Hello,

We build welding machines to order for firms that make space-frame roofs, and need a design for a double-ended girth welding machine. It joins a tube to the cone tacked into each end. We expect to sell 30 a year, each to a different workshop.

Tubes are 42 to 180 mm in diameter. Finished members are 1.3 to 4.8 m long and weigh up to 300 kg. The thinnest tube is 42 x 3 mm. Each cone has a central bolt hole, 20 to 60 mm wide, and at least 40 mm on members over 100 kg. Seams lie 50 to 110 mm from the member's end. The centre of mass may be 5 mm off the axis.

Both seams of a 48 mm tube should be done within 20 s, from the torches' approach to their withdrawal. On 180 mm tubes we weld at 6 mm/s. The arcs must weave 20 mm wide at 1.5 Hz. Changing from the shortest to the longest member may take 75 s of machine movement.

The machine must fit a space 8.5 m long, 1.5 m deep and 2.2 m high, leads on the floor excepted, and weigh under 3 t. The member's axis should be 0.85 to 1.05 m above a floor that may be 30 mm out of level. There is spatter and grinding dust. If power or air fails, nothing may drop or let go.

Workshops supply 380 V three-phase, air at 0.6 MPa, shield gas and two 500 A MAG power sources. Wire is 1.2 mm on 300 mm spools, 103 mm wide. The control desk stands apart and comes from our electrician.

We are a steel fabrication and machining shop. Our saw takes 6 m stock, and our gantry machines 1.7 m at one setting.

# The design

**What the members ask for**

A 300 kg member weighs 2,940 N, or 1,470 N at each end. With its mass 5 mm off the axis it needs 2,940 x 0.005 = 15 N m to turn. The 42 x 3 tube sets the opposite limit: at 4.8 m it buckles at about 6.3 kN (π²EI/L², I = 70,300 mm⁴). The grip must therefore be strong for heavy members and gentle for slender ones.

**Turn the tube, keep the arcs on top**

Torches could orbit a still tube. Each would then carry a 500 A lead and a stiff wire conduit round the work, and would weld overhead for part of every turn. I turn the member instead, and both arcs stay above it.

One head is fixed and the other travels. Two travelling heads would need a second drive, lock and cable chain for the same range. The axis is 940 mm above the floor.

**A long bed from short machining**

The bed has two lines of 150 x 150 x 10 mm square tube on nine sleepers. Each line is two 3,590 mm lengths butt-welded, since the saw takes 6 m. Planing a 6.24 m rail seat at once is beyond the gantry, so each seat is four 1,560 mm pads. They are planed after welding and stress relief, and the bed is moved on between them.

Eighteen M16 feet adjust from -10 to +30 mm. The full clamp thrust acts 749 mm above the beams' middle and bends them with 4.4 kN m, about 9 MPa. Without the machine's weight the bed would hog about 2 mm over 5.3 m. The torches stand on the heads and follow them, so I accept this.

**A grip that can be turned down**

Steel 60-degree centres enter the bolt holes, so one pair suits every hole. The weight tries to push the member off with 1,470 x tan 30° = 850 N.

An air cylinder for about 6 kN at 0.6 MPa would need a bore of 112 mm, and would be springy. A 50 mm hydraulic cylinder gives 5.9 kN at 3 MPa and 2 kN at 1 MPa, and fits inside the riser under the moving head. Its stroke is 150 mm.

The cylinder pushes 508 mm below the centre. That makes 3.0 kN m on slide blocks 405 mm apart, or 3.7 kN a block against a rating of 26.5 kN.

**Turning, and getting 500 A out**

A 0.75 kW motor at 1,400 rpm drives a 100:1 worm reducer and a 60/20 spur pair: 4.67 rpm. The drive is rated at 280 N m, far above need. Friction in the bolt hole is the real limit. At 5.9 kN in a 40 mm hole, with a friction coefficient of 0.15, it passes 2 x 5,900 x 0.15 x 0.02 = 35 N m against the 15 needed. The other spindle idles.

Each spindle runs in taper roller bearings of 80 and 70 mm bore. Half the heaviest member, on a 40 mm hole, acts about 167 mm ahead of the front bearing's middle. With the clamp's thrust it stresses the 80 mm section to about 6 MPa. Two 250 A brushes on a bronze ring take the return current, which would otherwise pit the bearings.

**Setting the length, then locking it**

A 0.37 kW motor, a 60:1 worm and an 18-tooth pinion of module 3 move the carriage at 64 mm/s. The drive is rated at 2 kN, with a peak of 3.4 kN. It could not also resist the clamp's 5.9 kN. Eight rail clamps do that, with 8 x 1.2 = 9.6 kN. Springs shut them and oil opens them. Clamps shut by oil would grip harder, but would let go once the pump stops, and leave the 5.9 kN to the travel gear. The controller opens them only while the clamp cylinder is drawn back.

**Putting the nozzle on the seam**

Each torch has a motor screw for height, a handwheel screw for reach and an air lift of 100 mm. The height screw is rated at 1 kN and carries about 35 kg. At its lowest the nozzle is 32 mm above the axis, 11 mm over a 42 mm tube. The air lift raises with 450 N.

A stepper with a 10:1 gearbox swings the torch 8 degrees each way. With 208 mm from pivot to tip, that is 29 mm to either side.

**Holding the member before the centres do**

Two roller supports carry it. An 80 mm air cylinder lifts 3.0 kN at 0.6 MPa, twice half the heaviest member. A hand-turned screw sets the height for the tube. The roller axles drop into slots 68, 120 or 172 mm apart. One support follows the carriage; the other slides by hand. A switch stops the carriage 30 mm before its buffer reaches the sliding support.

Nothing pushes the member off the fixed centre, and sliding 300 kg along the rollers by hand takes at least 2,940 x 0.15 = 440 N, enough to hurt a back. The carriage draws it off instead. With the near centre back, both supports up and the sliding one unlocked, it backs 60 mm; a 60 mm hole sits 45 mm deep on the centre. The rollers that follow the carriage grip the member with 1,470 x 0.15 = 220 N. Against that I allow 50 N for the sliding support's guide blocks and air tubes, and 300 x 0.064 = 19 N to bring 300 kg to speed in a second.

**Making thirty a year**

Thirty machines don't justify casting patterns. Frames are sawn and laser-cut S235, welded, then machined where they locate something. Both heads share a layout; they differ in wall height, and the fixed one also holds the spindle drive. Housings and spindles are turned, and spindle seats ground. Torch slides are milled with their bores finished in one set-up. Covers are folded sheet; where a box is too deep for the press brake, one side is welded in. Rails, blocks, reducers, cylinders, lead screws, feeders and torches are bought.

**Leads, assembly and service**

A drag chain behind the bed serves the moving head. The near weld lead, both return leads, the air and the near head's gas enter at a bulkhead, away from the connector box. The far torch's weld lead and gas run over the floor. A coil of air tube follows the sliding support.

Assembly starts with the planed bed, then rails, rack, blocks, supports and carriage. Spindles are built on the bench and enter the heads as cartridges. Torch units, panels and leads follow. The travel drive lifts out on its own plate, and an unscrewed back door stays hanging on two shoulder screws.

**Check against the brief**

- Tube diameter: met, 42 to 180 mm. At 42 mm the support screw uses 88 of its 90 mm. Should a support stand slightly low, the 8 mm tip still enters a 20 mm hole up to 6 mm off.
- Length: met. The gap between tips runs from 1.04 m, where the guard switch stops the carriage, to 5.43 m.
- Mass of member: met; the supports and centres carry 300 kg. At 1.3 m long it puts about 2.1 kN on the sliding support, set at the far end of its slide, which lifts 3.0 kN. The spindles see about 6 MPa.
- Seam position: met, 38 to 128 mm from the member's end at the worst hole sizes.
- Off-centre mass: to be tested. By calculation the grip passes 35 N m, against 15 N m and the idle spindle's drag.
- 20 s: met by calculation. One turn takes 12.9 s and the two lift strokes 2.5 s, which leaves 4.6 s for arc start and overlap. The seam then runs at 11.7 mm/s, which needs a weld trial.
- 6 mm/s on 180 mm: 0.64 rpm, with the motor at about 7 Hz; smoothness to be tested.
- Weave: met, up to 58 mm wide at just under 2 Hz.
- Length change: met, 3.5 m in about 55 s.
- Space: met, about 7.6 x 1.25 x 1.9 m with spools, chain and raised feet.
- Machine mass: estimated at 2.28 t, to be weighed.
- Axis height and floor: met, 940 mm nominal and 40 mm of adjustment.
- Spatter and dust: not yet met. The guide blocks have end seals and the spindles lip seals, but most of the bed's rail length lies open. The blocks need metal scrapers ahead of their seals, which aren't in the model yet.
- Supplies and spools: met. The machine draws 2.9 kW besides the arcs, its air cylinders work at 0.6 MPa, and the hubs seat 104 mm for the 103 mm spools.
- Loss of power or air: to be tested. Pilot checks hold the cylinders and a spring brake holds the travel. The torch height and support screws lock themselves if thread friction is above 0.09. Springs keep the rail clamps shut, with 9.6 kN against the clamp cylinder's 5.9 kN. Before release they must be proved with the power cut.

Two other weak spots remain. At 2 kN a 20 mm hole passes only 6 N m, so drag in the idle spindle could make a light tube slip. That drag must be measured, and if it comes near 6 N m, the bearing preload, seals or brush springs must be lightened. And only friction draws the member off the fixed centre. Before release this must be tried with 300 kg, and with a heavy 1.3 m member, which rests less than a third of its weight on the rollers that follow the carriage. If they slip, the fixed head must get a pusher.

design.py (build123d, millimetres) builds the pieces and their assembly, and ends with product, the parts list, where each made piece names the folder of its shop programs. Part 1 of 6:

FILE: design.py
"""Double-ended girth welder for space-frame tubes of 42 to 180 mm.

y runs along the bed toward the fixed head, x across it away from the operator.
The pieces of a head have their origin where the spindle line leaves its front face, with y toward the work.
"""

import math
from contextlib import contextmanager
from functools import cache

from build123d import *


UP, DOWN, LEFT, RIGHT, AHEAD, BACK = (0, 0, 1), (0, 0, -1), (-1, 0, 0), (1, 0, 0), (0, 1, 0), (0, -1, 0)
PITCH = {3: 0.5, 4: 0.7, 5: 0.8, 6: 1, 8: 1.25, 10: 1.5, 12: 1.75, 16: 2}  # ISO metric coarse
TAP_DRILL = {3: 2.5, 4: 3.3, 5: 4.2, 6: 5, 8: 6.8, 10: 8.5, 12: 10.2, 16: 14}
CLEARANCE = {3: 3.4, 4: 4.5, 5: 5.5, 6: 6.6, 8: 9, 10: 11, 12: 13.5, 16: 17.5}  # ISO 273 medium
COUNTERBORE = {5: 10, 6: 11, 8: 15, 10: 18, 12: 20}  # DIN 974, each 1 deeper than the thread's size
CAP_HEAD = {4: (7, 3), 5: (8.5, 4), 6: (10, 5), 8: (13, 6), 10: (16, 8), 12: (18, 10)}  # ISO 4762: head, key
BUTTON_HEAD = {3: (5.7, 1.65, 2), 4: (7.6, 2.2, 2.5), 5: (9.5, 2.75, 3), 6: (10.5, 3.3, 4)}  # ISO 7380: head, height, key
CLINCH = (5.4, 0.9, 7.9, 2)  # self-clinching nut M4: hole, shank, body, height
LEAD_IN, TOOTHED_WASHER = 0.6, 0.7
PLATE, SHEET, THIN = 20, 2, 1.5


def grid(xs, ys, zs):
    return [(x, y, z) for x in xs for y in ys for z in zs]


def both(size, about=0):
    return about - size, about + size


def row(first, pitch, count):
    return [first + pitch * k for k in range(count)]


def circle_of(d, count, z=0, start=45):
    turns = [math.radians(start + 360 * k / count) for k in range(count)]
    return [(d / 2 * math.cos(a), d / 2 * math.sin(a), z) for a in turns]


# Spindle line and the two heads' front faces
AXIS_X, AXIS_Z = 55, 940
NEAR_FACE, FAR_FACE = 610, 3200

# Bed; it is stress-relieved after welding, and then its pads are planed in line
BED_LENGTH, BED_MID, END_T = 7200, 150, 10
BEAM, BEAM_WALL, BEAM_R = 150, 10, 15
BEAM_X, BEAM_Z = (-297, 363), 116
BEAM_LENGTH, BEAM_TOP = BED_LENGTH / 2 - END_T, BEAM_Z + BEAM  # two lengths are butt-welded, as the saw takes 6 m
BEAM_GAUGE, BEAM_MID = BEAM_X[1] - BEAM_X[0], (BEAM_X[0] + BEAM_X[1]) / 2
TROUGH = BEAM_GAUGE - BEAM
SLEEPER_W, SLEEPER_H, SLEEPER_WALL, SLEEPER_R, SLEEPER_X = 120, 80, 6, 9, (-470, 700)
SLEEPER_Y = row(-3290, 860, 9)
FOOT_X, FOOT_STUD, FOOT_STUD_TOP, FOOT_HEXAGON = (-425, 490), 16, 100, (7, 15)  # the feet level from -10 to +30
FOOT_BOSS_D, FOOT_BOSS_Z, FOOT_THREAD = 30, (BEAM_Z - SLEEPER_H - 3, BEAM_Z + 3), 32
SLEEPER_SCREWS = grid(both(40), both(35), [0])  # for the connector box and the power pack
PAN_T, PAN_COUNT, PAN_DRAIN, PAN_DRAIN_Y = 6, 3, 90, 700
PAN_LENGTH = 2392
LEDGE_W, LEDGE_H = 40, 20
PAD_W, PAD_H, PAD_SHOULDER = 50, 12, 3
PAD_COUNT = 4  # a pad is as long as the gantry can plane, and the bed is moved on under it from pad to pad
PAD_TOP = BEAM_TOP + PAD_H
RAIL_X, RAIL_MID, RAIL_HOLES, RAIL_PITCH = 330, -300, 104, 60
RAIL_LENGTH = RAIL_HOLES * RAIL_PITCH
RAIL_W, RAIL_H, RAIL_SINK = 23, 22, 9  # profile rail size 25
BLOCK_W, BLOCK_L, BLOCK_H, BLOCK_STEEL, BLOCK_GAP, BLOCK_HOLES = 48, 84, 40, 58, 5.5, 35
DECK_Z = PAD_TOP + BLOCK_H
DECK_TOP = DECK_Z + PLATE
COVER_COUNT, COVER_LENGTH, COVER_LEDGE_TOP = 3, 2398, 164
COVER_X = BEAM_X[0] - BEAM / 2
COVER_PATH = [(-1, 0), (-43, 0), (-43, -27), (-83, -27), (-126, -65), (-126, -143)]
COVER_SCREWS = grid([-LEDGE_W / 2], [-1150, 0, 1150], [THIN])
COVER_Y = row(-BED_LENGTH / COVER_COUNT, BED_LENGTH / COVER_COUNT, COVER_COUNT)
BASE_BAR, BASE_BAR_X, BASE_BAR_Y, BASE_BOLT_Y = (60, 700, 50), (-315, 375), 3360, (-280, 0, 280)
BASE_T, BASE_X, BASE_Y = 25, (-405, 415), (-200, 520)
BASE_TOP = BEAM_TOP + BASE_BAR[2] + BASE_T
BASE_COVER_LENGTH, COVER_LAP, COVER_DROP = 365, 20, 45  # it ends short of the support's guide rod
BASE_COVER_SCREWS = grid((-380, 5, 390), [BASE_Y[0] + COVER_LAP / 2], [0])
BASE_EAR = (40, 180)  # the cover rests on two ears of the plate

# Travel: rack and pinion of module 3
TRAVEL = (-3080, 1190)
RACK_MODULE, RACK_TEETH, RACK_SIDE, RACK_BACK = 3, 477, 30, 423
RACK_PITCH = math.pi * RACK_MODULE
RACK_LENGTH = RACK_TEETH * RACK_PITCH
RACK_SCREWS = grid([12], row(-2125, 250, 18), [RACK_SIDE])
TRAVEL_TEETH, BACKLASH = 18, 0.2
PINION_X, PINION_Y = RACK_BACK + RACK_SIDE - RACK_MODULE + RACK_MODULE * TRAVEL_TEETH / 2, -110
RACK_Y = round(PINION_Y - 338 * RACK_PITCH + RACK_LENGTH / 2, 2)
RACK_PAD_X, RACK_PAD_Y = 423, (-3440, 1820)
STOP_BLOCK, BUFFER_D, BUFFER_L, BUFFER_Z = (42, 60, 66), 30, 20, 50
STOP_SCREWS = grid([0], (-28, -48), [STOP_BLOCK[2]])
DOG, DOG_X, LIMIT_Y = (20, 60, 40), 377, (-190, 280)

# Drag chain, tray and connector box
CHAIN_X, CHAIN_W, CHAIN_H, CHAIN_PITCH, CHAIN_WALL, CHAIN_PIN = 612, 104, 62, 67, 9, 27
CHAIN_UPPER, CHAIN_BEND, CHAIN_LOWER = 24, 5, 10  # links
CHAIN_Y, CHAIN_Z = -320, 401
CHAIN_FIXED_Y = CHAIN_Y - CHAIN_PITCH * (CHAIN_UPPER - CHAIN_LOWER)
TRAY_W, TRAY_H, TRAY_T, TRAY_LENGTH = 124, 45, 3, 2160
TRAY_Y = row(-2400, TRAY_LENGTH + 2, 2)
ANCHOR_T, ANCHOR_L, ANCHOR_SCREW_Y, ANCHOR_SCREW_Z, TIE_SLOT, TIE_SLOT_Y = 5, 100, (45, 85), 28, (5, 14), 140  # the chain's fixed end, from its last pin
BOX_SIZE, BOX_AT = (180, 220, 140), (610, SLEEPER_Y[5], BEAM_Z)
BOX_LID_SCREWS = grid([0], both(BOX_SIZE[1] / 2), [BOX_SIZE[2] - 12])
BOX_EARTH, LID_EARTH, BOX_ROWS = (-70, 0, SHEET), (-50, 0, 0), (40, 92)
BOX_SOCKETS = {"Control socket": (40, grid([BOX_SIZE[0] / 2], both(35), BOX_ROWS[:1])), "Supply socket": (30, [(BOX_SIZE[0] / 2, 35, BOX_ROWS[1])]),
               "Feeder socket": (22, [(BOX_SIZE[0] / 2, -35, BOX_ROWS[1])])}
GLANDS = {20: (25, 27, 9), 32: (36, 35, 10)}  # spanner, height, thread length
BOX_GLANDS = {"near control": (32, -30, -1, 0), "brake": (20, 25, -1, 0), "travel": (20, -30, -1, 1), "feeder": (20, 15, -1, 1),
              "far control": (32, -30, 1, 0), "pack": (20, -30, 1, 1), "spindle": (20, 15, 1, 1)}  # thread, x, which end, row
BULKHEAD_X, BULKHEAD_Y, BULKHEAD_Z, BULKHEAD_T, BULKHEAD_ROW = CHAIN_X + TRAY_W / 2, (420, 830), (BEAM_Z + 8, 260), 4, 215
BULKHEAD_PARTS = {"Weld socket": (30, (600, 690, 780)), "Air coupling": (16, (460,)), "Gas coupling": (16, (520,))}  # barrel, places
PACK_AT, PACK_FOOT, PACK_AXIS, PACK_BLOCK = (BOX_AT[0], SLEEPER_Y[6], BEAM_Z), (110, 100, 4), 105, (120, 44)  # hydraulic power pack
PACK_MOTOR, PACK_TANK, PACK_PORTS = (156, 250), (175, 250), grid([-PACK_BLOCK[0] / 2], [0], (65, 95, 125))

# Carriage; its origin lies on the rails' middle line, under the plate
CARRIAGE_X, CARRIAGE_Y, CARRIAGE_BLOCK_Y = (-362, 445), (-220, 530), (-165, 475)
RAIL_CLAMP, RAIL_CLAMP_Y = (60, 92), (-50, 60, 170, 280)  # their springs lock the carriage against the clamp's thrust
SHELF_X, SHELF_Y = (375, 570), (-280, 305)
MOTOR_PLATE_T, MOTOR_PLATE_X, MOTOR_PLATE_Y, PINION_WAY = 16, (-64, 84), (-100, 80), 72  # about the pinion
MOTOR_PLATE_SCREWS = [(-50, -86, 0), (70, -86, 0), (70, 66, 0)]
CARRIAGE_WINDOW, MOTOR_CABLE_HOLE = ((-150, 130), (-130, 520)), (520, 70)
RISER_BAR, RISER_GAUGE, RISER_Y = (40, 120), 526, (-215, 630)
RISER_TOP = DECK_TOP + RISER_BAR[1]
RISER_BOLT_Y, SLIDE_RAIL_Y, SLIDE_RAIL_HOLES = (-90, 210, 570), 210, 14
SLIDE_Z = RISER_TOP + BLOCK_H
SLIDE_TOP = SLIDE_Z + PLATE
SLIDE_W, SLIDE_Y, SLIDE_BLOCK_Y = 600, (-565, 150), (-440, -35)
SLIDE_COVER_LENGTH, SLIDE_COVER_DROP = 257, 79
SLIDE_EAR = (30, 120)  # the cover rests on two ears of the plate
SLIDE_COVER_SCREWS = grid((-280, 0, 280), [SLIDE_Y[0] + COVER_LAP / 2], [0])
CLAMP_STROKE, CLAMP_BORE, CLAMP_ROD, CLAMP_Z = 150, 50, 28, 432
CLAMP_THRUST = 5900  # N, at 3 MPa; the reducing valve sets it down to 2000 for slender tubes
CLAMP_FLANGE, CLAMP_CAP, CLAMP_BODY, CLAMP_REACH = (125, 14), (76, 40), 265, 459
CLAMP_SCREWS = grid(both(50), [0], both(14))
LUG, LUG_BOLT_X = (110, 30, 98), both(35)
LUG_Y = RISER_Y[0] + PLATE + CLAMP_REACH + LUG[1] / 2 - NEAR_FACE
OIL_VALVE_AT, VALVE_SCREWS = (210, 60, PLATE), grid([0], both(48), [8])
ARM_TUBE, ARM_TUBE_X, ARM_TUBE_Y, ARM_TUBE_BOLT_X = (60, 6, 9), (375, 670), -250, (410, 530)
CHAIN_SCREWS = grid(both(30, CHAIN_X), [ARM_TUBE_Y - ARM_TUBE[0] / 2], [DECK_TOP + 18])
DRIVE_COVER_X, DRIVE_COVER_Y, DRIVE_COVER_H, DRIVE_COVER_LIP = (363, 572), (-215, 300), 222, 53
DRIVE_COVER_SCREWS = grid([SHELF_X[1]], (-170, 250), [PLATE / 2])
TIES = {"left": (-358, -70, -232, (-340, -300)), "right": (400, 180, 342, (365, 382))}  # outer edge, inner edge, step, screws
TIE_BAR, TIE_BAR_X, TIE_BAR_SCREW_Y = (40, 10), (-165, 255), ((565, 605), (-35, -5))  # screws in the carriage, and from the middle of the saddle

# Worm gearmotors: centre distance, flange to worm, half thickness, wheel case radius, motor face, motor diameter, motor length, terminal box
TRAVEL_GEARMOTOR = (50, 90, 43, 60, 80, 130, 263, 108)
SPINDLE_GEARMOTOR = (63, 82, 52, 72, 95, 156, 237, 124)
TRAVEL_RATIO, SPINDLE_RATIO = 60, 100
GEARMOTOR_FLANGE, GEARMOTOR_PILOT, GEARMOTOR_CIRCLE, GEARMOTOR_BORE, SLEEVE_PROUD = 125, 70, 95, 25, 4
PINION_KEY, WHEEL_KEY = (8, 7, 50, 4), (18, 11, 40, 7)  # DIN 6885: width, height, length, depth in the shaft

# Heads; they are stress-relieved after welding, and then their feet are faced and their fronts bored to one height
HEAD_W, HEAD_DEPTH, HEAD_TOP, HEAD_TOP_DEPTH, HEAD_KNEE, SLOPE = 450, 480, 210, 320, -153, 22.5
HEAD_WALL, HEAD_LID, DOOR_T = 12, 16, 8
NEAR_FOOT, FAR_FOOT = SLIDE_TOP + PLATE - AXIS_Z, BASE_TOP + PLATE - AXIS_Z
FOOT_MARGIN, FOOT_WINDOW = 28, (380, 400)
FOOT_BOLTS = [p for p in grid((-240, 0, 240), (15, -240, -495), [0]) if p[0] or p[1] < -HEAD_DEPTH]
FOOT_DOWELS, DOWEL = grid(both(120), [15], [0]), (10, 32)
DECK_WINDOW, HEAD_SHELF_Z, HEAD_SHELF_T, HEAD_SHELF_FRONT = ((-120, 110), (-280, -160)), -222, 6, -292  # the shelf lies just inside the door
AIR_VALVE_AT, HEAD_STRIP_AT, HEAD_EARTH = (100, -434, 0), (0, -361, 0), (-150, -434, 0)  # on the shelf
TERMINAL, TERMINAL_GROUP, DUCT = (76, 5, 66), 3, (41, 66, 40)  # three-level: length, width, height on its rail; the duct's two faces and its height
TERMINAL_USERS = ["earth", "panel", "panel", "panel", "start", "remote", "controller", "clamp switches", "support switches", "oil valve",  # nine poles to each place
                  "encoder", "limit 1", "limit 2", "keeper switch", "height motor", "lower switch", "upper switch", "torch switches", "air valves", "air valves"]
STRIP_SCREWS = grid(both(166), [0], [0])
DOOR_Y, FRAME_Y, DOOR_WINDOW = (4, 394), (6, 377), ((-180, 180), (30, 352))
DOOR_SCREWS = grid(both(197), (18, 192, 364), [0])
DOOR_HOOKS, DOOR_HOOK, DOOR_LIFT = grid(both(60), [364], [0]), (8, 10, 13, 5.5), 14  # ISO 7379: shoulder, its length, head, its height
FEEDER_SCREWS = grid(both(70), (45, 160), [0])
LID_CABLE_HOLE, CABLE_HOLE = (150, -260), 30
SWITCH_L = 72  # proximity switch M12x1, over its thread
PUMP_AT, PUMP_SCREWS = (-HEAD_W / 2, -300, -275), grid([0], both(49), [0])

# Spindles; z runs along the axis toward the work, from the head's front face
BOSS_D, BOSS_L, BARREL_D, BARREL_L, BARREL_BORE, BOSS_CIRCLE = 180, 30, 145, 180, 100, 162
FRONT_BEARING, REAR_BEARING = (80, 125, 29, 22), (70, 110, 25, 19)  # 32016 and 32014: bore, outside, width, cup
FRONT_SEAT, REAR_SEAT, SEAL_W = -15, -138, 12
CAGE_ROOM = (114, 8)  # behind the cup of the 32016
NOSE_D, RING_Z, RING_BORE, CONE_ANGLE, CONE_TIP, CONE_RIM = 135, (36, 76), 95, 60, 8, 8
SPINDLE_SHOULDER, SPINDLE_BORE, SLEEVE_D, LOCKNUT = 100, 22, 85, (92, 12)
LOCKNUT_Z, WHEEL_SEAT, SPINDLE_END, WHEEL_BORE = -182, -198, -250, 60
BEARING_FIT, CUP_FIT, RING_FIT, WHEEL_PLAY = 0.02, 0.03, 0.1, 0.05  # interferences, and the wheel's play on its seat
SPIGOT, DRIVE_PIN, DRIVE_PIN_R = (50, 38), (10, 24), 36
CENTRE_SPIGOT = SPIGOT[0] - 0.06
SPUR_MODULE, WHEEL_TEETH, PINION_TEETH, WHEEL_FACE, WHEEL_HUB = 4, 60, 20, 40, 100
SPUR_CENTRES = SPUR_MODULE * (WHEEL_TEETH + PINION_TEETH) / 2
END_WASHER, DRAW_ROD, NUT_M16 = (75, 10), 355, 14.8
HOME_R, HOME_FACE, HOME_SCREWS = 95, SPINDLE_END + WHEEL_FACE + 1, grid(both(20), [60], [-BARREL_L])
BRUSH_W, BRUSH_R, BRUSH_POCKET, BRUSH_X, BRUSH_Y = 30, 7, 34, 20, 56
BRUSH_FOOT, BRUSH_SPRING = -125, (24, 2, 30, 45)  # outside, wire, fitted, free
HOLDER_W, HOLDER_Y, HOLDER_Z = 90, (16, 78), (-165, -95)
HOLDER_SCREWS, HOLDER_LUG = grid(both(25), [0], [-135]), (0, 28, HOLDER_Z[0])
INSULATOR_W, INSULATOR_Z = 186, (-198, -96)
INSULATOR_SCREWS = grid(both(72), [0], (-122, -172))
GUARD_DEPTH, GUARD_Z, GUARD_NOTCH, GUARD_SCREW_Z = 110, (-202, -75), 85, (-106, -188)
RETURN_STUD, RETURN_BARREL = (0, 0, -245), 22

# Button panels: height, depth at the top and at the bottom, where the meters begin
PANELS = {"near": (172, 93, 186, 12), "far": (312, 72, 232, 165)}
PANEL_W, PANEL_Y, PANEL_LIP, FASCIA_T = 216, -165, 20, 3
METER, METER_BARREL, BUTTON_BARREL, TOGGLE_BARREL, POT_BUSH, BUTTON_PITCH = 72, 50, 22, 12, 7, 34
SCREEN, SCREEN_CUT, SCREEN_Y, SCREEN_SCREWS = (190, 140, 14), (160, 118), -84, grid(both(60), both(65), [0])

# Weave controller
CONTROLLER, CONTROLLER_AT, CONTROLLER_R, CONTROLLER_SEAM = (180, 290, 175), (-128, -165, HEAD_TOP), 8, 66
CONTROLLER_SCREWS = grid(both(60), both(110), [SHEET])
HOOD_SCREW_X, HOOD_SCREW_Z = both(50), 75
CONTROLLER_POTS = [(y, 85) for y in row(-70, 30, 5)]
CONTROLLER_DIAL, CONTROLLER_SOCKETS, CONTROLLER_SWITCH = (-60, 130), [(85, 128), (95, 55)], (-118, 110)
ROCKER_CUT, SOCKET_BARREL, CONTROLLER_INLETS = (13, 27), 16, [(-15, 50), (20, 50)]
BOARD, BOARD_HOLES, BOARD_Z, STANDOFF_D = (90, 130, 1.6), grid(both(40), both(60), [0]), 12, 4.2
BOARD_PLUGS = {"supply": (36, -32), "weave": (36, 22), "start": (-36, 46), "remote": (-36, 26), "dials": (-36, -6), "switch": (-36, -42)}

# Torch column; its origin lies under the lead screw, on the base
COLUMN_AT, CROSS_TRIM = (297, -100, HEAD_TOP + PLATE), 30
COLUMN_BASE_X, COLUMN_BASE_W, COLUMN_BASE_BOLTS = (-247, 143), 150, grid((-217, -107), both(50), [0])
COLUMN_FOOT_X, COLUMN_FOOT_W, COLUMN_CAP_T, COLUMN_CLAMPS = (-25, 113), 150, 25, grid((-2, 78), both(60), [0])
POST_X, POST_W, POST_TOP, POST_SCREWS = (26, 86), 120, 498, grid([66], both(22), [0])
ROD_D, ROD_SPAN, ROD_SEAT = 20, 84, 5
COLLAR, STOP_SLEEVE = (32, 14), (25, 2)
LEAD_D, LEAD_PITCH, JOURNAL, SCREW_BEARING = 16, 4, 12, (12, 28, 8)  # Tr16 x 4 in bearings 6001
LEAD_NUT, LEAD_NUT_FLANGE, LEAD_NUT_SCREWS = (28, 35), (32, 48, 10), grid([0], both(19), [0])
COUPLING_D, COUPLING_Z, COUPLING_SET_Z, JOURNAL_TOP = 24, (465, 520), (475, 492), 485
LIFTER_BOX, LIFTER_CAN, LIFTER_OFFSET, LIFTER_SHAFT = (90, 50), (80, 118), 18, 36
LIFTER_SCREWS = grid(both(37, LIFTER_OFFSET), both(37), [0])
COLUMN_SWITCH_Z, COLUMN_SWITCH_GAP, COVER_SCREW_SPAN = (200, 452), 1.5, 20  # the upper switch is home
SLIDER_X, SLIDER_W, SLIDER_L, SLIDER_CHANNEL, BUSH = (-38, 22), 168, 110, (140, 16), (23, 25)
SLIDER_SCREWS = grid([SLIDER_X[0]], both(77), both(40))
SLIDER_Z, HEIGHT_DOWN = 279, 28  # at the lower stop the nozzle still clears the centre
HEIGHT_UP, HEIGHT_STOP = POST_TOP - SLIDER_Z - SLIDER_L / 2, SLIDER_Z - HEIGHT_DOWN - SLIDER_L / 2

# Torch arm; its origin lies on the lead screw, over the head's front face
ARM_AT = (COLUMN_AT[0] + 2 * SLIDER_X[0], 0, COLUMN_AT[2] + SLIDER_Z)
ARM_H, ARM_Y, ARM_BACK_X, ARM_END_X = 138, (-220, 227), (26, 38), (-25, 44)
ARM_END_SCREWS = grid([32], both(20), [0])
SADDLE_Y, REACH_BACK = 55, 8
REACH_OUT, REACH_STOP = ARM_Y[1] - SADDLE_Y - SLIDER_L / 2, SADDLE_Y - REACH_BACK - SLIDER_L / 2
HANDWHEEL_D, HANDWHEEL_Y = 110, -246
LIFT_PLATE_T, LIFT_PLATE_H, LIFT_SCREW_Z = 12, 196, (-80, 25)
TORCH_CYLINDER, TORCH_CYLINDER_TOP, TORCH_STROKE, TWIN_ROD = (44, 90, 150), 46, 100, (12, 25, 44)  # rod, bore, span
TOOL_PLATE_Z, LIFT_BLOCK, LIFT_BLOCK_SCREW = (-144, -130), (40, 90, 40), 36
LIFT_X = SLIDER_X[0] - LIFT_PLATE_T - TORCH_CYLINDER[0] / 2

# Weave unit; its origin is the torch's pivot
WEAVE_AT, WEAVE_SWING = (0, 195, 368), 8  # the torch reaches seams from 187 to 312 off the head
WEAVE_X, WEAVE_W, WEAVE_FLOOR, WEAVE_TOP = (50, 173), 84, (-55, -43), 49
WEAVE_PLATE_T, WEAVE_PLATE_TOP, WEAVE_PILOT, WEAVE_CIRCLE, WEAVE_SHAFT, WEAVE_SENSOR_Z = 10, 131, 40, 52, 14, -37
WEAVE_PLATE_SCREW_Y, WEAVE_COVER_SCREW_X, WEAVE_SOCKET_X = both(28), (70, 105), 95
TORCH_ARM_X, TORCH_ARM_W, TORCH_ARM_Z, TORCH_CLAMP_H, TORCH_CLAMP_SCREW_Y = (22, 38), 40, (-118, 18), 30, both(14)
CENTRE_HOLE = 13  # its edge passes the centre switch in mid-swing
TORCH_D, TORCH_NECK, TORCH_TIP, TORCH_TOP = 28, (20, -130), -208, 45  # the torch, clamped on its insulated barrel
TORCH_EAR, TORCH_SLIT, TORCH_PINCH_X = -32, 2, -23
HANGER_AT, HANGER_D, HANGER_L, HANGER_BAR, BOW_SPAN, BOW_D, BOW_Z = (24, -105, HEAD_TOP), 16, 596, (90, 20, 4), 70, 6, (-14, 30)
HANGER_SOCKET = (36, 40)

# Wire feeder; y runs up the door, z out of it
FEEDER_W, FEEDER_RIM, FEEDER_FLOOR = 220, 16, (8, 12)
FEEDER_LEFT = [(-30, 4), (400, 8), (430, 60), (425, 225), (390, 272), (195, 333), (176, 316), (182, 133), (131, 80), (50, 30), (-30, 26)]
FEEDER_RIGHT = [(-30, 8), (400, 8), (430, 60), (425, 225), (390, 272), (195, 333), (-46, 233), (-58, 190)]
FEEDER_WINDOW = [(252, 58), (367, 58), (398, 89), (393, 210), (260, 262), (216, 236), (211, 93)]
SPOOL_AT, SPOOL_HUB, SPOOL_SEAT, FEED_AT = (-5, 180), (50, 156), 104, (305, 170)  # for a spool D300 of EN ISO 544: 300 x 103, bore 50.5
FEEDER_LIP, FEEDER_LEAD_WAY = (-24, 22), (72, 36)  # the leads run beside the spool
FEEDER_STRAP_SCREW, BUNDLE_D = (44, -17, FEEDER_LIP[1]), 37
LEAD_PLUG, LEAD_PLUGS_AT, GAS_PLUG, GAS_PLUG_AT = (32, 90), grid([-1130], (3180, 3225), [16]), (20, 50), (-1130, 3265, 10)

# Work supports; the origin lies under the spindle line, at the height of the blocks' tops
SUPPORT_Y, SADDLE_W, SUPPORT_KEEP, SUPPORT_KEEP_X = (2255, 1095), 130, 110, 200
SUPPORT_SLIDE = (SUPPORT_Y[1] - SUPPORT_Y[0] + SADDLE_W + SUPPORT_KEEP, 270)
KEEPER_T, KEEPER_TOP, KEEPER_SCREW_Y, KEEPER_WARNING = 25, 46, (20, 48), 30  # its switch sees the other saddle this far before the buffer meets it
SADDLE_X, SADDLE_GAP, SADDLE_DROP, SADDLE_CLAMP_X = (-411, 345), 240, 118, -315
JACK_CAP, JACK_BODY, JACK_BORE, JACK_ROD, JACK_SCREWS, JACK_RANGE = (94, 36), 216, 80, 25, grid(both(35), both(35), [0]), (-60, 40)
JACK_TOP = JACK_BODY - SADDLE_DROP
GUIDE_Y, GUIDE_PLATE_T, GUIDE_ROD_D, GUIDE_ROD_L = 80, 12, 30, 230
GUIDE_BUSH, GUIDE_FLANGE, GUIDE_BUSH_SCREWS = (40, 80), (66, 8), circle_of(53, 4)
TABLE_Z, TABLE_T, TABLE_D, TABLE_ARM = 222, 15, 104, 50
SUPPORT_POST, SUPPORT_POST_CIRCLE, SUPPORT_KEYWAY = (85, 125), 65, (8.4, 20.5)
POST_SPIGOT, POST_GROOVE, KEEP_Z = 99, (57, 7), 109  # the capstan's skirt runs on the spigot, and two set screws in the groove hold it down
THRUST, SUPPORT_NUT_Z, SUPPORT_NUT_FLANGE = (45, 65, 5), (126, 162), 60  # needle thrust bearing AXK 4565 between two washers AS
SUPPORT_LEAD, SUPPORT_PITCH, SUPPORT_SCREW_Z, SUPPORT_PIN, SUPPORT_PIN_Z = 30, 6, (10, 172), (8, 40), 32  # Tr30 x 6
CAPSTAN_Z, HANDLE, HANDLE_SEAT, CAPSTAN_TURN = (SUPPORT_POST[1] + THRUST[2], 158), (18, 86), 32, 20
CRADLE, CHEEK_T, CHEEK_TOP, CHEEK_NOTCH, ROLLER_D, AXLE_D = (210, 40, 12), 8, (69, 94), (16, 56), 60, 16
AXLE_SEATS = [(34, 62), (60, 70), (86, 78)]  # for tubes of 42 to 100, of 100 to 180, and of 170 to 180
ROLLER_X, ROLLER_Z = AXLE_SEATS[1]
CRADLE_RANGE = (SUPPORT_NUT_Z[1] - SUPPORT_SCREW_Z[1], SUPPORT_NUT_Z[0] - SUPPORT_PIN_Z - SUPPORT_PIN[0] / 2)


# ---------------------------------------------------------------- features

def block(x, y, z, mode=Mode.ADD):
    """A box between three pairs of limits."""
    with Locations((min(x), min(y), min(z))):
        Box(max(x) - min(x), max(y) - min(y), max(z) - min(z), align=Align.MIN, mode=mode)


def drums(points, way, d, length, mode=Mode.ADD):
    """Cylinders that start at the points and run along way."""
    with Locations(*[Plane(p, z_dir=way).location for p in points]):
        Cylinder(d / 2, length, align=(Align.CENTER, Align.CENTER, Align.MIN), mode=mode)


def drilled(points, face, d, depth):
    """Holes in the face that looks toward face."""
    drums(points, -Vector(face), d, depth, Mode.SUBTRACT)


def cleared(points, face, m, depth):
    drilled(points, face, CLEARANCE[m], depth)


def sunk(points, face, m, depth):
    cleared(points, face, m, depth)
    drilled(points, face, COUNTERBORE[m], m + 1)


def tapped_blind(points, face, m, depth):
    drilled(points, face, m, depth)
    drilled(points, face, TAP_DRILL[m], depth + round(3 * PITCH[m]))


def moved(points, x=0, y=0, z=0):
    return [(p[0] + x, p[1] + y, p[2] + z) for p in points]


def level(points, z, hand=1):
    return [(p[0], p[1] * hand, z) for p in points]


def outline(points, plane=Plane.XY, radius=0):
    with BuildSketch(plane) as sketch:
        Polygon(*points, align=None)
        if radius:
            fillet(sketch.vertices(), radius)
    return sketch.sketch


def window(x, y, radius, plane=Plane.XY):
    return outline([(x[0], y[0]), (x[1], y[0]), (x[1], y[1]), (x[0], y[1])], plane, radius)


def section(points, lead=LEAD_IN):
    """Half the section of a turned piece, (diameter, z) anticlockwise; its outside square corners are chamfered."""
    corners, out = [Vector(d / 2, z) for d, z in points], []
    for before, here, after in zip(corners[-1:] + corners[:-1], corners, corners[1:] + corners[:1]):
        a, b = here - before, after - here
        if lead and here.X and a.normalized().cross(b.normalized()).Z > 0.999 and min(a.length, b.length) > 2 * lead:
            out += [here - a.normalized() * lead, here + b.normalized() * lead]
        else:
            out.append(here)
    return outline([(p.X, p.Y) for p in out], Plane.XZ)


def ring(bore, d, low, high, lead=LEAD_IN):
    return section([(bore, low), (d, low), (d, high), (bore, high)], lead)


def hollow_section(w, h, wall, radius, plane):
    with BuildSketch(plane) as sketch:
        RectangleRounded(w, h, radius)
        RectangleRounded(w - 2 * wall, h - 2 * wall, radius - wall, mode=Mode.SUBTRACT)
    return sketch.sketch


def strip(path, t, radius, plane):
    """The section of a sheet that is bent along the middle line path."""
    points = [Vector(*p) for p in path]
    ways = [(b - a).normalized() for a, b in zip(points, points[1:])]
    normals = [Vector(-w.Y, w.X) for w in ways]
    mitres = [normals[0], *[(a + b) / (1 + a.dot(b)) for a, b in zip(normals, normals[1:])], normals[-1]]
    sides = {s: [p + m * (s * t / 2) for p, m in zip(points, mitres)] for s in (1, -1)}
    with BuildSketch(plane) as sketch:
        Polygon(*sides[1], *sides[-1][::-1], align=None)
        for k, (a, b) in enumerate(zip(ways, ways[1:]), 1):
            for s in (1, -1):
                fillet(sketch.vertices().sort_by_distance(sides[s][k])[0], radius + t * (a.cross(b).Z * s < 0))
    return sketch.sketch


def flange(a, b, out, way, t, flat):
    """Folds a flange toward way off the sheet's inner edge a to b, at a radius of t. flat: its length, or its outline as (along a to b, from the bend)."""
    a, b, out, way = Vector(a), Vector(b), Vector(out), Vector(way)
    along, width = (b - a).normalized(), (b - a).length
    revolve(Face(Wire.make_polygon([a, b, b - way * t, a - way * t])), Axis(a + way * t, out.cross(way)), 90)
    flat = flat if isinstance(flat, list) else [(0, 0), (width, 0), (width, flat), (0, flat)]
    extrude(Face(Wire.make_polygon([a + (way + out) * t + along * u + way * v for u, v in flat])), amount=t, dir=out)


def teeth(module, count, plane):
    """A 20 degree involute wheel with a tooth on its x axis."""
    pitch, angle = module * count / 2, math.radians(20)
    base, root, tip = pitch * math.cos(angle), pitch - 1.25 * module, pitch + module

    def half(r):
        lean = math.acos(base / r)
        return (math.pi * module - BACKLASH) / (4 * pitch) + math.tan(angle) - angle - math.tan(lean) + lean

    def spot(r, a):
        return r * math.cos(a), r * math.sin(a)

    start, edges = max(base, root), []
    radii = [start + (tip - start) * (k / 5) ** 1.5 for k in range(6)]
    for k in range(count):
        mid, gap = 2 * math.pi * k / count, math.pi / count
        for s in (1, -1):
            edges.append(Edge.make_spline([Vector(spot(r, mid + s * half(r))) for r in radii]))
            if root < base:
                edges.append(Edge.make_line(spot(root, mid + s * half(start)), spot(start, mid + s * half(start))))
        edges.append(Edge.make_three_point_arc(*[spot(tip, mid + s * half(tip)) for s in (-1, 0, 1)]))
        edges.append(Edge.make_three_point_arc(*[spot(root, mid + gap + s * (gap - half(start))) for s in (-1, 0, 1)]))
    wheel = Face(Wire.combine(edges)[0])
    if root < base:
        wheel = wheel.fillet_2d(0.48 * module, [v for v in wheel.vertices() if math.hypot(v.X, v.Y) < root + 0.01])
    return plane * wheel


def keyseat(key, d, z):
    """A closed keyseat on the +x side of a shaft along z."""
    with BuildSketch(Plane.YZ.offset(d / 2 - key[3])) as seat:
        with Locations((0, z)):
            SlotOverall(key[2], key[0], rotation=90)
    extrude(seat.sketch, amount=key[3], mode=Mode.SUBTRACT)


def block_screws(xs, ys, z):
    return [p for x in xs for y in ys for p in grid(both(BLOCK_HOLES / 2, x), both(BLOCK_HOLES / 2, y), [z])]


def rail_screws(count, z, y=0):
    return grid([0], row(y - RAIL_PITCH * (count - 1) / 2, RAIL_PITCH, count), [z])


# ---------------------------------------------------------------- bed

@cache
def make_beam():
    with BuildPart() as beam:
        extrude(hollow_section(BEAM, BEAM, BEAM_WALL, BEAM_R, Plane.XZ), amount=BEAM_LENGTH / 2, both=True)
    return beam.part


@cache
def make_bed_end():
    with BuildPart() as plate:
        extrude(window(both((BEAM_GAUGE + BEAM) / 2), both(BEAM / 2), BEAM_R, Plane.XZ), amount=END_T / 2, both=True)
        drilled(grid(both(BEAM_GAUGE / 2), [END_T / 2], [0]), AHEAD, 22, END_T)  # vents for the beams
    return plate.part


@cache
def make_sleeper():
    with BuildPart() as sleeper:
        extrude(hollow_section(SLEEPER_W, SLEEPER_H, SLEEPER_WALL, SLEEPER_R, Plane.YZ.offset(SLEEPER_X[0])), amount=SLEEPER_X[1] - SLEEPER_X[0])
        drilled(grid(FOOT_X, [0], [SLEEPER_H / 2]), UP, FOOT_BOSS_D + 0.25, SLEEPER_H)
        drilled(level(moved(SLEEPER_SCREWS + [BOX_EARTH], BOX_AT[0]), SLEEPER_H / 2), UP, 6, SLEEPER_WALL)
    return sleeper.part


@cache
def make_foot_boss():
    low, high = FOOT_BOSS_Z
    with BuildPart() as boss:
        drums([(0, 0, low)], UP, FOOT_BOSS_D, high - low)
        drilled([(0, 0, low)], DOWN, FOOT_STUD, FOOT_THREAD)
        cleared([(0, 0, high)], UP, FOOT_STUD, high - low - FOOT_THREAD)
    return boss.part


@cache
def make_pan():
    with BuildPart() as pan:
        block(both(TROUGH / 2), both(PAN_LENGTH / 2), (0, PAN_T))
        drilled([(0, PAN_DRAIN_Y, PAN_T)], UP, PAN_DRAIN, PAN_T)  # drain and cable way
    return pan.part


@cache
def make_pan_ledge():
    with BuildPart() as ledge:
        block(both(LEDGE_W / 2), both(BEAM_LENGTH / 2), (0, LEDGE_H))
    return ledge.part


@cache
def make_cover_ledge():
    with BuildPart() as ledge:
        block((-LEDGE_W, 0), both(BED_LENGTH / COVER_COUNT / 2 - END_T), (-LEDGE_H, 0))
        drilled(level(COVER_SCREWS, 0), UP, 6, LEDGE_H)
    return ledge.part


@cache
def make_rail_pad():
    with BuildPart() as pad:
        block(both(PAD_W / 2), both(RAIL_LENGTH / PAD_COUNT / 2), (-PAD_H, PAD_SHOULDER))
        block((-PAD_W / 2, RAIL_W / 2), both(RAIL_LENGTH / 2), (0, PAD_SHOULDER), Mode.SUBTRACT)  # the rail is set against the shoulder that this leaves
        drilled(rail_screws(RAIL_HOLES // PAD_COUNT, 0), UP, 6, PAD_H)
    return pad.part


STOP_Y = (SHELF_Y[0] + TRAVEL[0] - BUFFER_L, CARRIAGE_Y[1] + TRAVEL[1] + BUFFER_L)


@cache
def make_rack_pad():
    with BuildPart() as pad:
        block(both(PAD_W / 2), RACK_PAD_Y, (-PAD_H, 0))
        drilled(level(moved(RACK_SCREWS, RACK_BACK - RACK_PAD_X, RACK_Y), 0), UP, 8, PAD_H)
        drilled(moved(level(STOP_SCREWS, 0), y=STOP_Y[0]) + moved(level(STOP_SCREWS, 0, -1), y=STOP_Y[1]), UP, 8, PAD_H)
    return pad.part


@cache
def make_base_bar():
    with BuildPart() as bar:
        block(both(BASE_BAR[0] / 2), both(BASE_BAR[1] / 2), (-BASE_BAR[2], 0))
        tapped_blind(grid([0], BASE_BOLT_Y, [0]), UP, 12, 22)
    return bar.part


@cache
def make_dog():
    with BuildPart() as dog:
        block(both(DOG[0] / 2), both(DOG[1] / 2), (0, DOG[2]))
    return dog.part


@cache
def make_stop_block():
    with BuildPart() as stop:
        block(both(STOP_BLOCK[0] / 2), (-STOP_BLOCK[1], 0), (0, STOP_BLOCK[2]))
        sunk(STOP_SCREWS, UP, 8, STOP_BLOCK[2])
        tapped_blind([(0, 0, BUFFER_Z)], AHEAD, 8, 13)
    return stop.part


@cache
def make_side_cover():
    with BuildPart() as cover:
        extrude(strip([(x, z + THIN / 2) for x, z in COVER_PATH], THIN, 2 * THIN, Plane.XZ), amount=COVER_LENGTH / 2, both=True)
        cleared(COVER_SCREWS, UP, 6, THIN)
    return cover.part


@cache
def make_chain_tray():
    x, z, pin = (TRAY_W - TRAY_T) / 2, TRAY_T / 2, CHAIN_FIXED_Y - TRAY_Y[1]
    with BuildPart() as tray:
        extrude(strip([(-x, TRAY_H), (-x, z), (x, z), (x, TRAY_H)], TRAY_T, TRAY_T, Plane.XZ), amount=TRAY_LENGTH / 2, both=True)
        cleared(grid([TRAY_W / 2], [pin + y for y in ANCHOR_SCREW_Y], [ANCHOR_SCREW_Z]), RIGHT, 5, TRAY_W)
        with Locations(*grid(row(-40, 20, 5), [pin + TIE_SLOT_Y], [z])):  # for the ties that grip the leads
            Box(*TIE_SLOT, TRAY_T, mode=Mode.SUBTRACT)
    return tray.part


def on_bulkhead(name):
    return grid([BULKHEAD_X + BULKHEAD_T], BULKHEAD_PARTS[name][1], [BULKHEAD_ROW])


@cache
def make_bulkhead():
    """It keeps the weld leads, the air and the gas out of the connector box."""
    with BuildPart() as plate:
        extrude(window(BULKHEAD_Y, BULKHEAD_Z, 10, Plane.YZ.offset(BULKHEAD_X)), amount=BULKHEAD_T)
        for name, (barrel, _) in BULKHEAD_PARTS.items():
            drilled(on_bulkhead(name), RIGHT, barrel + 0.5, BULKHEAD_T)
    return plate.part


def open_box(w, d, t, long_sides, short_sides, way=UP):
    """A sheet w by d outside, on z = 0, with a flange folded toward way off each edge."""
    x, y, z = w / 2 - 2 * t, d / 2 - 2 * t, t * way[2]
    block(both(x), both(y), (0, z))
    for s in (1, -1):
        flange((s * x, -y, z), (s * x, y, z), (s, 0, 0), way, t, long_sides)
        flange((-x, s * y, z), (x, s * y, z), (0, s, 0), way, t, short_sides)


def gland_seat(name):
    """A gland's thread, its place on the box, and the way it faces."""
    m, x, end, level_ = BOX_GLANDS[name]
    return m, (x, end * BOX_SIZE[1] / 2, BOX_ROWS[level_]), (0, end, 0)


@cache
def make_connector_box():
    w, d, h = BOX_SIZE
    with BuildPart() as box:
        open_box(w, d, SHEET, h - 2 * SHEET, h - 2 * SHEET)
        cleared(level(SLEEPER_SCREWS + [BOX_EARTH], SHEET), UP, 6, SHEET)
        for barrel, points in BOX_SOCKETS.values():
            drilled(points, RIGHT, barrel + 0.5, SHEET)
        for p, face in zip(BOX_LID_SCREWS, (BACK, AHEAD)):
            drilled([p], face, CLINCH[0], SHEET)
        for m, p, face in map(gland_seat, BOX_GLANDS):
            drilled([p], face, m + 0.2, SHEET)
    return box.part


@cache
def make_connector_lid():
    w, d, h = BOX_SIZE
    with BuildPart() as lid:
        open_box(w + 3 * SHEET, d + 2 * SHEET, SHEET, 20, 20, DOWN)
        cleared(moved(BOX_LID_SCREWS[1:], y=SHEET, z=-h - 2 * SHEET), AHEAD, 4, d + 2 * SHEET)
        drilled([LID_EARTH], UP, 6, SHEET)
    return lid.part


def head_seat(hand, t):
    """What the plate under a head has for it: bolt and dowel holes, and a cable window."""
    drilled(level(FOOT_BOLTS + FOOT_DOWELS, 0, hand), UP, 10, t)
    extrude(window(DECK_WINDOW[0], [y * hand for y in DECK_WINDOW[1]], 20), amount=-t, mode=Mode.SUBTRACT)


def eared(x, y, ear):
    """A plate's outline with an ear (width, length) at each corner of its near edge."""
    w, end = ear[0], y[0] - ear[1]
    return outline([(x[0], end), (x[0] + w, end), (x[0] + w, y[0]), (x[1] - w, y[0]), (x[1] - w, end), (x[1], end), (x[1], y[1]), (x[0], y[1])], radius=3)


BASE_BOLTS = grid([x - AXIS_X for x in BASE_BAR_X], [BASE_BAR_Y + y - FAR_FACE for y in BASE_BOLT_Y], [0])


@cache
def make_base_plate():
    with BuildPart() as plate:
        extrude(eared(BASE_X, BASE_Y, BASE_EAR), amount=-BASE_T)
        head_seat(-1, BASE_T)
        sunk(BASE_BOLTS, UP, 12, BASE_T)
        tapped_blind(BASE_COVER_SCREWS, UP, 5, 11)
    return plate.part


def channel_cover(x, y, drop):
    """A cover that lies on z = 0 between the limits x and hangs down outside them."""
    left, right, z = x[0] - SHEET / 2 - 0.5, x[1] + SHEET / 2 + 0.5, SHEET / 2
    extrude(strip([(left, SHEET - drop), (left, z), (right, z), (right, SHEET - drop)], SHEET, SHEET, Plane.XZ.offset(-y[0])), amount=y[1] - y[0], dir=AHEAD)


@cache
def make_base_cover():
    with BuildPart() as cover:
        channel_cover((BASE_X[0] - SHEET, BASE_X[1] + SHEET), (BASE_Y[0] - BASE_COVER_LENGTH, BASE_Y[0] + COVER_LAP), COVER_DROP)
        cleared(BASE_COVER_SCREWS, DOWN, 5, SHEET)
    return cover.part


# ---------------------------------------------------------------- carriage

RISER_X = both(RISER_GAUGE / 2, AXIS_X)
TIE_Y = (CARRIAGE_Y[1] - COVER_LAP / 2, SUPPORT_Y[1] - SADDLE_W / 2 + COVER_LAP / 2)
GEARMOTOR_SCREWS = circle_of(GEARMOTOR_CIRCLE, 4)


@cache
def make_carriage_plate():
    (x0, x1), (y0, y1), left, right = CARRIAGE_X, CARRIAGE_Y, RISER_X[0] - RISER_BAR[0] / 2, RISER_X[1] + RISER_BAR[0] / 2
    with BuildPart() as plate:
        extrude(outline([(x0, y0), (SHELF_X[0], y0), (SHELF_X[0], SHELF_Y[0]), (SHELF_X[1], SHELF_Y[0]), (SHELF_X[1], SHELF_Y[1]), (x1, SHELF_Y[1]),
                         (x1, y1), (right, y1), (right, RISER_Y[1]), (left, RISER_Y[1]), (left, y1), (x0, y1)], radius=3), amount=PLATE)
        extrude(window(*CARRIAGE_WINDOW, 30), amount=PLATE, mode=Mode.SUBTRACT)
        sunk(block_screws(both(RAIL_X), CARRIAGE_BLOCK_Y + RAIL_CLAMP_Y, PLATE), UP, 6, PLATE)
        drilled(grid(RISER_X, RISER_BOLT_Y, [PLATE]) + grid([DOG_X], LIMIT_Y, [PLATE]), UP, 12, PLATE)
        drilled([(*MOTOR_CABLE_HOLE, PLATE)], UP, CABLE_HOLE, PLATE)
        drilled([(PINION_X, PINION_Y, PLATE)], UP, PINION_WAY, PLATE)
        drilled(moved(MOTOR_PLATE_SCREWS, PINION_X, PINION_Y), DOWN, 10, PLATE)
        drilled(grid(ARM_TUBE_BOLT_X, [ARM_TUBE_Y], [PLATE]), UP, 8, PLATE)
        drilled(level(moved(VALVE_SCREWS, *OIL_VALVE_AT), PLATE), UP, 6, PLATE)
        sunk(grid(TIE_BAR_X, TIE_BAR_SCREW_Y[0], [PLATE]), UP, 8, PLATE)
        tapped_blind(grid(TIES["left"][3] + TIES["right"][3], TIE_Y[:1], [PLATE]), UP, 5, 11)
        tapped_blind(DRIVE_COVER_SCREWS, RIGHT, 5, 11)
    return plate.part


@cache
def make_motor_plate():
    """The travel drive lifts out on it; the play of its screws sets the backlash."""
    with BuildPart() as plate:
        extrude(window(MOTOR_PLATE_X, MOTOR_PLATE_Y, 3), amount=MOTOR_PLATE_T)
        drilled([(0, 0, 0)], DOWN, GEARMOTOR_PILOT, MOTOR_PLATE_T)
        sunk(GEARMOTOR_SCREWS, DOWN, 8, MOTOR_PLATE_T)
        cleared(MOTOR_PLATE_SCREWS, DOWN, 10, MOTOR_PLATE_T)
    return plate.part


@cache
def make_riser_bar():
    with BuildPart() as bar:
        block(both(RISER_BAR[0] / 2), RISER_Y, (-RISER_BAR[1], 0))
        tapped_blind(rail_screws(SLIDE_RAIL_HOLES, 0, SLIDE_RAIL_Y), UP, 6, 11)
        sunk(grid([0], RISER_BOLT_Y, [0]), UP, 12, RISER_BAR[1])
    return bar.part


@cache
def make_riser_wall():
    with BuildPart() as wall:
        block(both((RISER_GAUGE - RISER_BAR[0]) / 2), (-PLATE, 0), (-RISER_BAR[1], 0))
        drilled(moved(CLAMP_SCREWS, z=CLAMP_Z - RISER_TOP), AHEAD, 10, PLATE)
    return wall.part


@cache
def make_slide_plate():
    with BuildPart() as plate:
        extrude(eared(both(SLIDE_W / 2), SLIDE_Y, SLIDE_EAR), amount=-PLATE)
        head_seat(1, PLATE)
        sunk(block_screws(both(RISER_GAUGE / 2), SLIDE_BLOCK_Y, 0), UP, 6, PLATE)
        sunk(grid(LUG_BOLT_X, [LUG_Y], [0]), UP, 12, PLATE)
        tapped_blind(SLIDE_COVER_SCREWS, UP, 5, 11)
    return plate.part


@cache
def make_clamp_lug():
    with BuildPart() as lug:
        block(both(LUG[0] / 2), both(LUG[1] / 2), (-LUG[2], 0))
        tapped_blind(grid(LUG_BOLT_X, [0], [0]), UP, 12, 26)
        drilled([(0, LUG[1] / 2, CLAMP_Z - SLIDE_Z)], AHEAD, 22, LUG[1])
    return lug.part


@cache
def make_slide_cover():
    with BuildPart() as cover:
        channel_cover(both(SLIDE_W / 2 + SHEET), (SLIDE_Y[0] - SLIDE_COVER_LENGTH, SLIDE_Y[0] + COVER_LAP), SLIDE_COVER_DROP)
        cleared(SLIDE_COVER_SCREWS, DOWN, 5, SHEET)
    return cover.part


@cache
def make_drive_cover():
    t, z = SHEET, DRIVE_COVER_H - SHEET
    (x0, x1), (y0, y1) = (DRIVE_COVER_X[0], DRIVE_COVER_X[1] - 2 * t), (DRIVE_COVER_Y[0] + 2 * t, DRIVE_COVER_Y[1] - 2 * t)
    with BuildPart() as cover:
        block((x0 - DRIVE_COVER_LIP, x1), (y0, y1), (z, z + t))
        flange((x1, y0, z), (x1, y1, z), RIGHT, DOWN, t, z - t + PLATE)
        for y, out in ((y0, BACK), (y1, AHEAD)):
            flange((x0, y, z), (x1, y, z), out, DOWN, t, z - t)
        cleared(moved(DRIVE_COVER_SCREWS, z=-PLATE), LEFT, 5, t)
    return cover.part


def tie_cover(side):
    """Covers the rail between the carriage and the second support."""
    outer, inner, step, screws = TIES[side]
    t, s = SHEET, math.copysign(1, outer)
    edge, (y0, y1) = outer - 2 * s * t, (TIE_Y[0] - COVER_LAP / 2, TIE_Y[1] + COVER_LAP / 2)
    extrude(outline([(edge, y0), (step, y0), (step, RISER_Y[1] + t), (inner, RISER_Y[1] + t), (inner, y1), (edge, y1)]), amount=t)
    flange((edge, y0 + COVER_LAP + t, 0), (edge, y1 - COVER_LAP - t, 0), (s, 0, 0), DOWN, t, 26)
    cleared(grid(screws, TIE_Y[:1], [t]) + grid(TIE_SADDLE_X[side], TIE_Y[1:], [t]), UP, 5, t)


TIE_SADDLE_X = {"left": (-290, -130), "right": (230, 290)}


@cache
def make_left_tie_cover():
    with BuildPart() as cover:
        tie_cover("left")
    return cover.part


@cache
def make_right_tie_cover():
    with BuildPart() as cover:
        tie_cover("right")
    return cover.part


TIE_BAR_SCREWS = grid([0], [*TIE_BAR_SCREW_Y[0], *[SUPPORT_Y[1] + y for y in TIE_BAR_SCREW_Y[1]]], [0])


@cache
def make_tie_bar():
    """Ties the second support to the carriage."""
    with BuildPart() as bar:
        block(both(TIE_BAR[0] / 2), (TIE_BAR_SCREWS[0][1] - 15, TIE_BAR_SCREWS[-1][1] + 15), (-TIE_BAR[1], 0))
        drilled(TIE_BAR_SCREWS, UP, 8, TIE_BAR[1])
    return bar.part

@cache
def make_chain_arm():
    side, wall, radius = ARM_TUBE
    with BuildPart() as arm:
        extrude(hollow_section(side, side, wall, radius, Plane.YZ.offset(ARM_TUBE_X[0])), amount=ARM_TUBE_X[1] - ARM_TUBE_X[0])
        cleared(grid(ARM_TUBE_BOLT_X, [0], [side / 2]), UP, 8, side)
        drilled([(ARM_TUBE_BOLT_X[1], 0, side / 2)], UP, 15, wall)
        drilled(moved(CHAIN_SCREWS, y=-ARM_TUBE_Y, z=-DECK_TOP - side / 2), BACK, 6, wall)
    return arm.part


def sleeve_of(gearmotor):
    """Where the hollow output shaft begins and ends, from the gearmotor's flange."""
    return both(gearmotor[2] + SLEEVE_PROUD, gearmotor[1])


TRAVEL_PINION_Z = both(RACK_SIDE / 2, PAD_TOP + 2 + RACK_SIDE / 2 - DECK_TOP - MOTOR_PLATE_T)
SPINDLE_PINION_Z = (-SPINDLE_END - PLATE - WHEEL_FACE - 1, -SPINDLE_END - PLATE + 3)
SHAFT_FIT, PINION_NECK = 0.02, 40


@cache
def make_travel_pinion():
    (low, high), (z0, z1), d = sleeve_of(TRAVEL_GEARMOTOR), TRAVEL_PINION_Z, GEARMOTOR_BORE - SHAFT_FIT
    with BuildPart() as pinion:
        revolve(section([(0, z1), (PINION_NECK, z1), (PINION_NECK, low), (d, low), (d, high - 1), (0, high - 1)]), Axis.Z)
        extrude(teeth(RACK_MODULE, TRAVEL_TEETH, Plane.XY.offset(z0)), amount=z1 - z0, dir=UP)
        keyseat(PINION_KEY, GEARMOTOR_BORE, TRAVEL_GEARMOTOR[1])
        tapped_blind([(0, 0, high - 1)], UP, 8, 17)
    return pinion.part


@cache
def make_spindle_pinion():
    (low, high), (z0, z1), d = sleeve_of(SPINDLE_GEARMOTOR), SPINDLE_PINION_Z, GEARMOTOR_BORE - SHAFT_FIT
    with BuildPart() as pinion:
        revolve(section([(0, low + 1), (d, low + 1), (d, high), (PINION_NECK, high), (PINION_NECK, z0), (0, z0)]), Axis.Z)
        extrude(teeth(SPUR_MODULE, PINION_TEETH, Plane.XY.offset(z0)), amount=z1 - z0, dir=UP)
        keyseat(PINION_KEY, GEARMOTOR_BORE, SPINDLE_GEARMOTOR[1])
        tapped_blind([(0, 0, low + 1)], DOWN, 8, 17)
    return pinion.part


SHAFT_WASHER = (36, 5)


@cache
def make_shaft_washer():
    with BuildPart() as washer:
        revolve(ring(CLEARANCE[8], SHAFT_WASHER[0], 0, SHAFT_WASHER[1]), Axis.Z)
    return washer.part


# ---------------------------------------------------------------- heads

LID_Z = HEAD_TOP - HEAD_LID
INNER_W = HEAD_W - 2 * HEAD_WALL
BOSS_SCREWS = circle_of(BOSS_CIRCLE, 6, BOSS_L, 0)


def on_face(points, z=0):
    """Points of the spindle's plane as they lie on the head's front face."""
    return [(p[0], 0, p[1] + z) for p in points]


@cache
def make_head_foot():
    with BuildPart() as foot:
        extrude(window(both(HEAD_W / 2 + FOOT_MARGIN), (-HEAD_DEPTH - FOOT_MARGIN, FOOT_MARGIN), 3), amount=-PLATE)
        extrude(window(both(FOOT_WINDOW[0] / 2), both(FOOT_WINDOW[1] / 2, -HEAD_DEPTH / 2), 30), amount=-PLATE, mode=Mode.SUBTRACT)
        cleared(FOOT_BOLTS, UP, 10, PLATE)
        drilled(FOOT_DOWELS, UP, DOWEL[0], PLATE)
    return foot.part


def head_front(foot):
    block(both(HEAD_W / 2), (-PLATE, 0), (foot, LID_Z))
    drilled([(0, 0, 0)], AHEAD, BARREL_D, PLATE)
    drilled(on_face(BOSS_SCREWS), AHEAD, 8, PLATE)
    drilled(INSULATOR_SCREWS, AHEAD, 6, PLATE)
    drilled([RETURN_STUD], AHEAD, RETURN_BARREL + 0.5, PLATE)


@cache
def make_near_front_wall():
    with BuildPart() as wall:
        head_front(NEAR_FOOT)
    return wall.part


@cache
def make_far_front_wall():
    with BuildPart() as wall:
        head_front(FAR_FOOT)
        drilled([(0, 0, -SPUR_CENTRES)], AHEAD, GEARMOTOR_PILOT, PLATE)
        sunk(on_face(GEARMOTOR_SCREWS, -SPUR_CENTRES), AHEAD, 8, PLATE)
    return wall.part


def head_side(foot):
    slope = math.radians(SLOPE)
    seat = DOOR_T / math.cos(slope) - HEAD_DEPTH
    points = [(-PLATE, foot), (-PLATE, LID_Z), (seat + (LID_Z - HEAD_KNEE) * math.tan(slope), LID_Z), (seat, HEAD_KNEE), (-HEAD_DEPTH, HEAD_KNEE), (-HEAD_DEPTH, foot)]
    extrude(outline(points, Plane.YZ), amount=HEAD_WALL, dir=RIGHT)


def panel_screws(end):
    return grid([0], both(70), (-40, 40 - PANELS[end][0]))


PANEL_INLET = (0, 0, -90)


def panel_seat(end):
    drilled(moved(panel_screws(end), y=PANEL_Y, z=HEAD_TOP), LEFT, 6, HEAD_WALL)
    drilled(moved([PANEL_INLET], y=PANEL_Y, z=HEAD_TOP), LEFT, CABLE_HOLE, HEAD_WALL)


@cache
def make_near_side_wall():
    with BuildPart() as wall:
        head_side(NEAR_FOOT)
    return wall.part


@cache
def make_near_panel_wall():
    with BuildPart() as wall:
        head_side(NEAR_FOOT)
        panel_seat("near")
    return wall.part


@cache
def make_far_side_wall():
    with BuildPart() as wall:
        head_side(FAR_FOOT)
    return wall.part


@cache
def make_far_panel_wall():
    with BuildPart() as wall:
        head_side(FAR_FOOT)
        panel_seat("far")
        drilled(moved(PUMP_SCREWS, 0, *PUMP_AT[1:]), LEFT, 6, HEAD_WALL)
    return wall.part


@cache
def make_near_back_wall():
    with BuildPart() as wall:
        block(both(INNER_W / 2), (0, HEAD_WALL), (NEAR_FOOT, HEAD_KNEE))
    return wall.part


@cache
def make_far_back_wall():
    with BuildPart() as wall:
        block(both(INNER_W / 2), (0, HEAD_WALL), (FAR_FOOT, HEAD_KNEE))
    return wall.part


AIR_VALVE_SCREWS = [(AIR_VALVE_AT[0] + y, AIR_VALVE_AT[1], z) for _, y, z in VALVE_SCREWS]


@cache
def make_head_shelf():
    with BuildPart() as shelf:
        block(both(INNER_W / 2), (HEAD_WALL - HEAD_DEPTH, HEAD_SHELF_FRONT), (-HEAD_SHELF_T, 0))
        drilled(level(AIR_VALVE_SCREWS + [HEAD_EARTH], 0), UP, 6, HEAD_SHELF_T)
        drilled(moved(STRIP_SCREWS, *HEAD_STRIP_AT), UP, 4, HEAD_SHELF_T)
    return shelf.part


@cache
def make_door_frame():
    with BuildPart() as frame:
        block(both(INNER_W / 2), FRAME_Y, (-HEAD_WALL, 0))
        extrude(window(*DOOR_WINDOW, 20), amount=-HEAD_WALL, mode=Mode.SUBTRACT)
        drilled(DOOR_SCREWS + DOOR_HOOKS, UP, 6, HEAD_WALL)
    return frame.part


@cache
def make_door():
    with BuildPart() as door:
        extrude(window(both(HEAD_W / 2), DOOR_Y, 2), amount=-DOOR_T)
        cleared(DOOR_SCREWS, UP, 6, DOOR_T)
        drilled(FEEDER_SCREWS, UP, 8, DOOR_T)
        with BuildSketch():  # keyholes: unscrewed, the door and the feeder still hang on the frame
            with Locations(*moved(DOOR_HOOKS, y=-DOOR_LIFT)):
                Circle(DOOR_HOOK[2] / 2 + 1)
                with Locations((0, DOOR_LIFT / 2)):
                    SlotCenterToCenter(DOOR_LIFT, DOOR_HOOK[0] + 0.5, rotation=90)
        extrude(amount=-DOOR_T, mode=Mode.SUBTRACT)
    return door.part


@cache
def make_head_lid():
    with BuildPart() as lid:
        block(both(HEAD_W / 2), (-HEAD_TOP_DEPTH, 0), (-HEAD_LID, 0))
        drilled(level(moved(CONTROLLER_SCREWS, *CONTROLLER_AT), 0), UP, 6, HEAD_LID)
        drilled(level(moved(COLUMN_BASE_BOLTS, *COLUMN_AT), 0), UP, 12, HEAD_LID)
        drilled([(*LID_CABLE_HOLE, 0)], UP, CABLE_HOLE, HEAD_LID)
    return lid.part
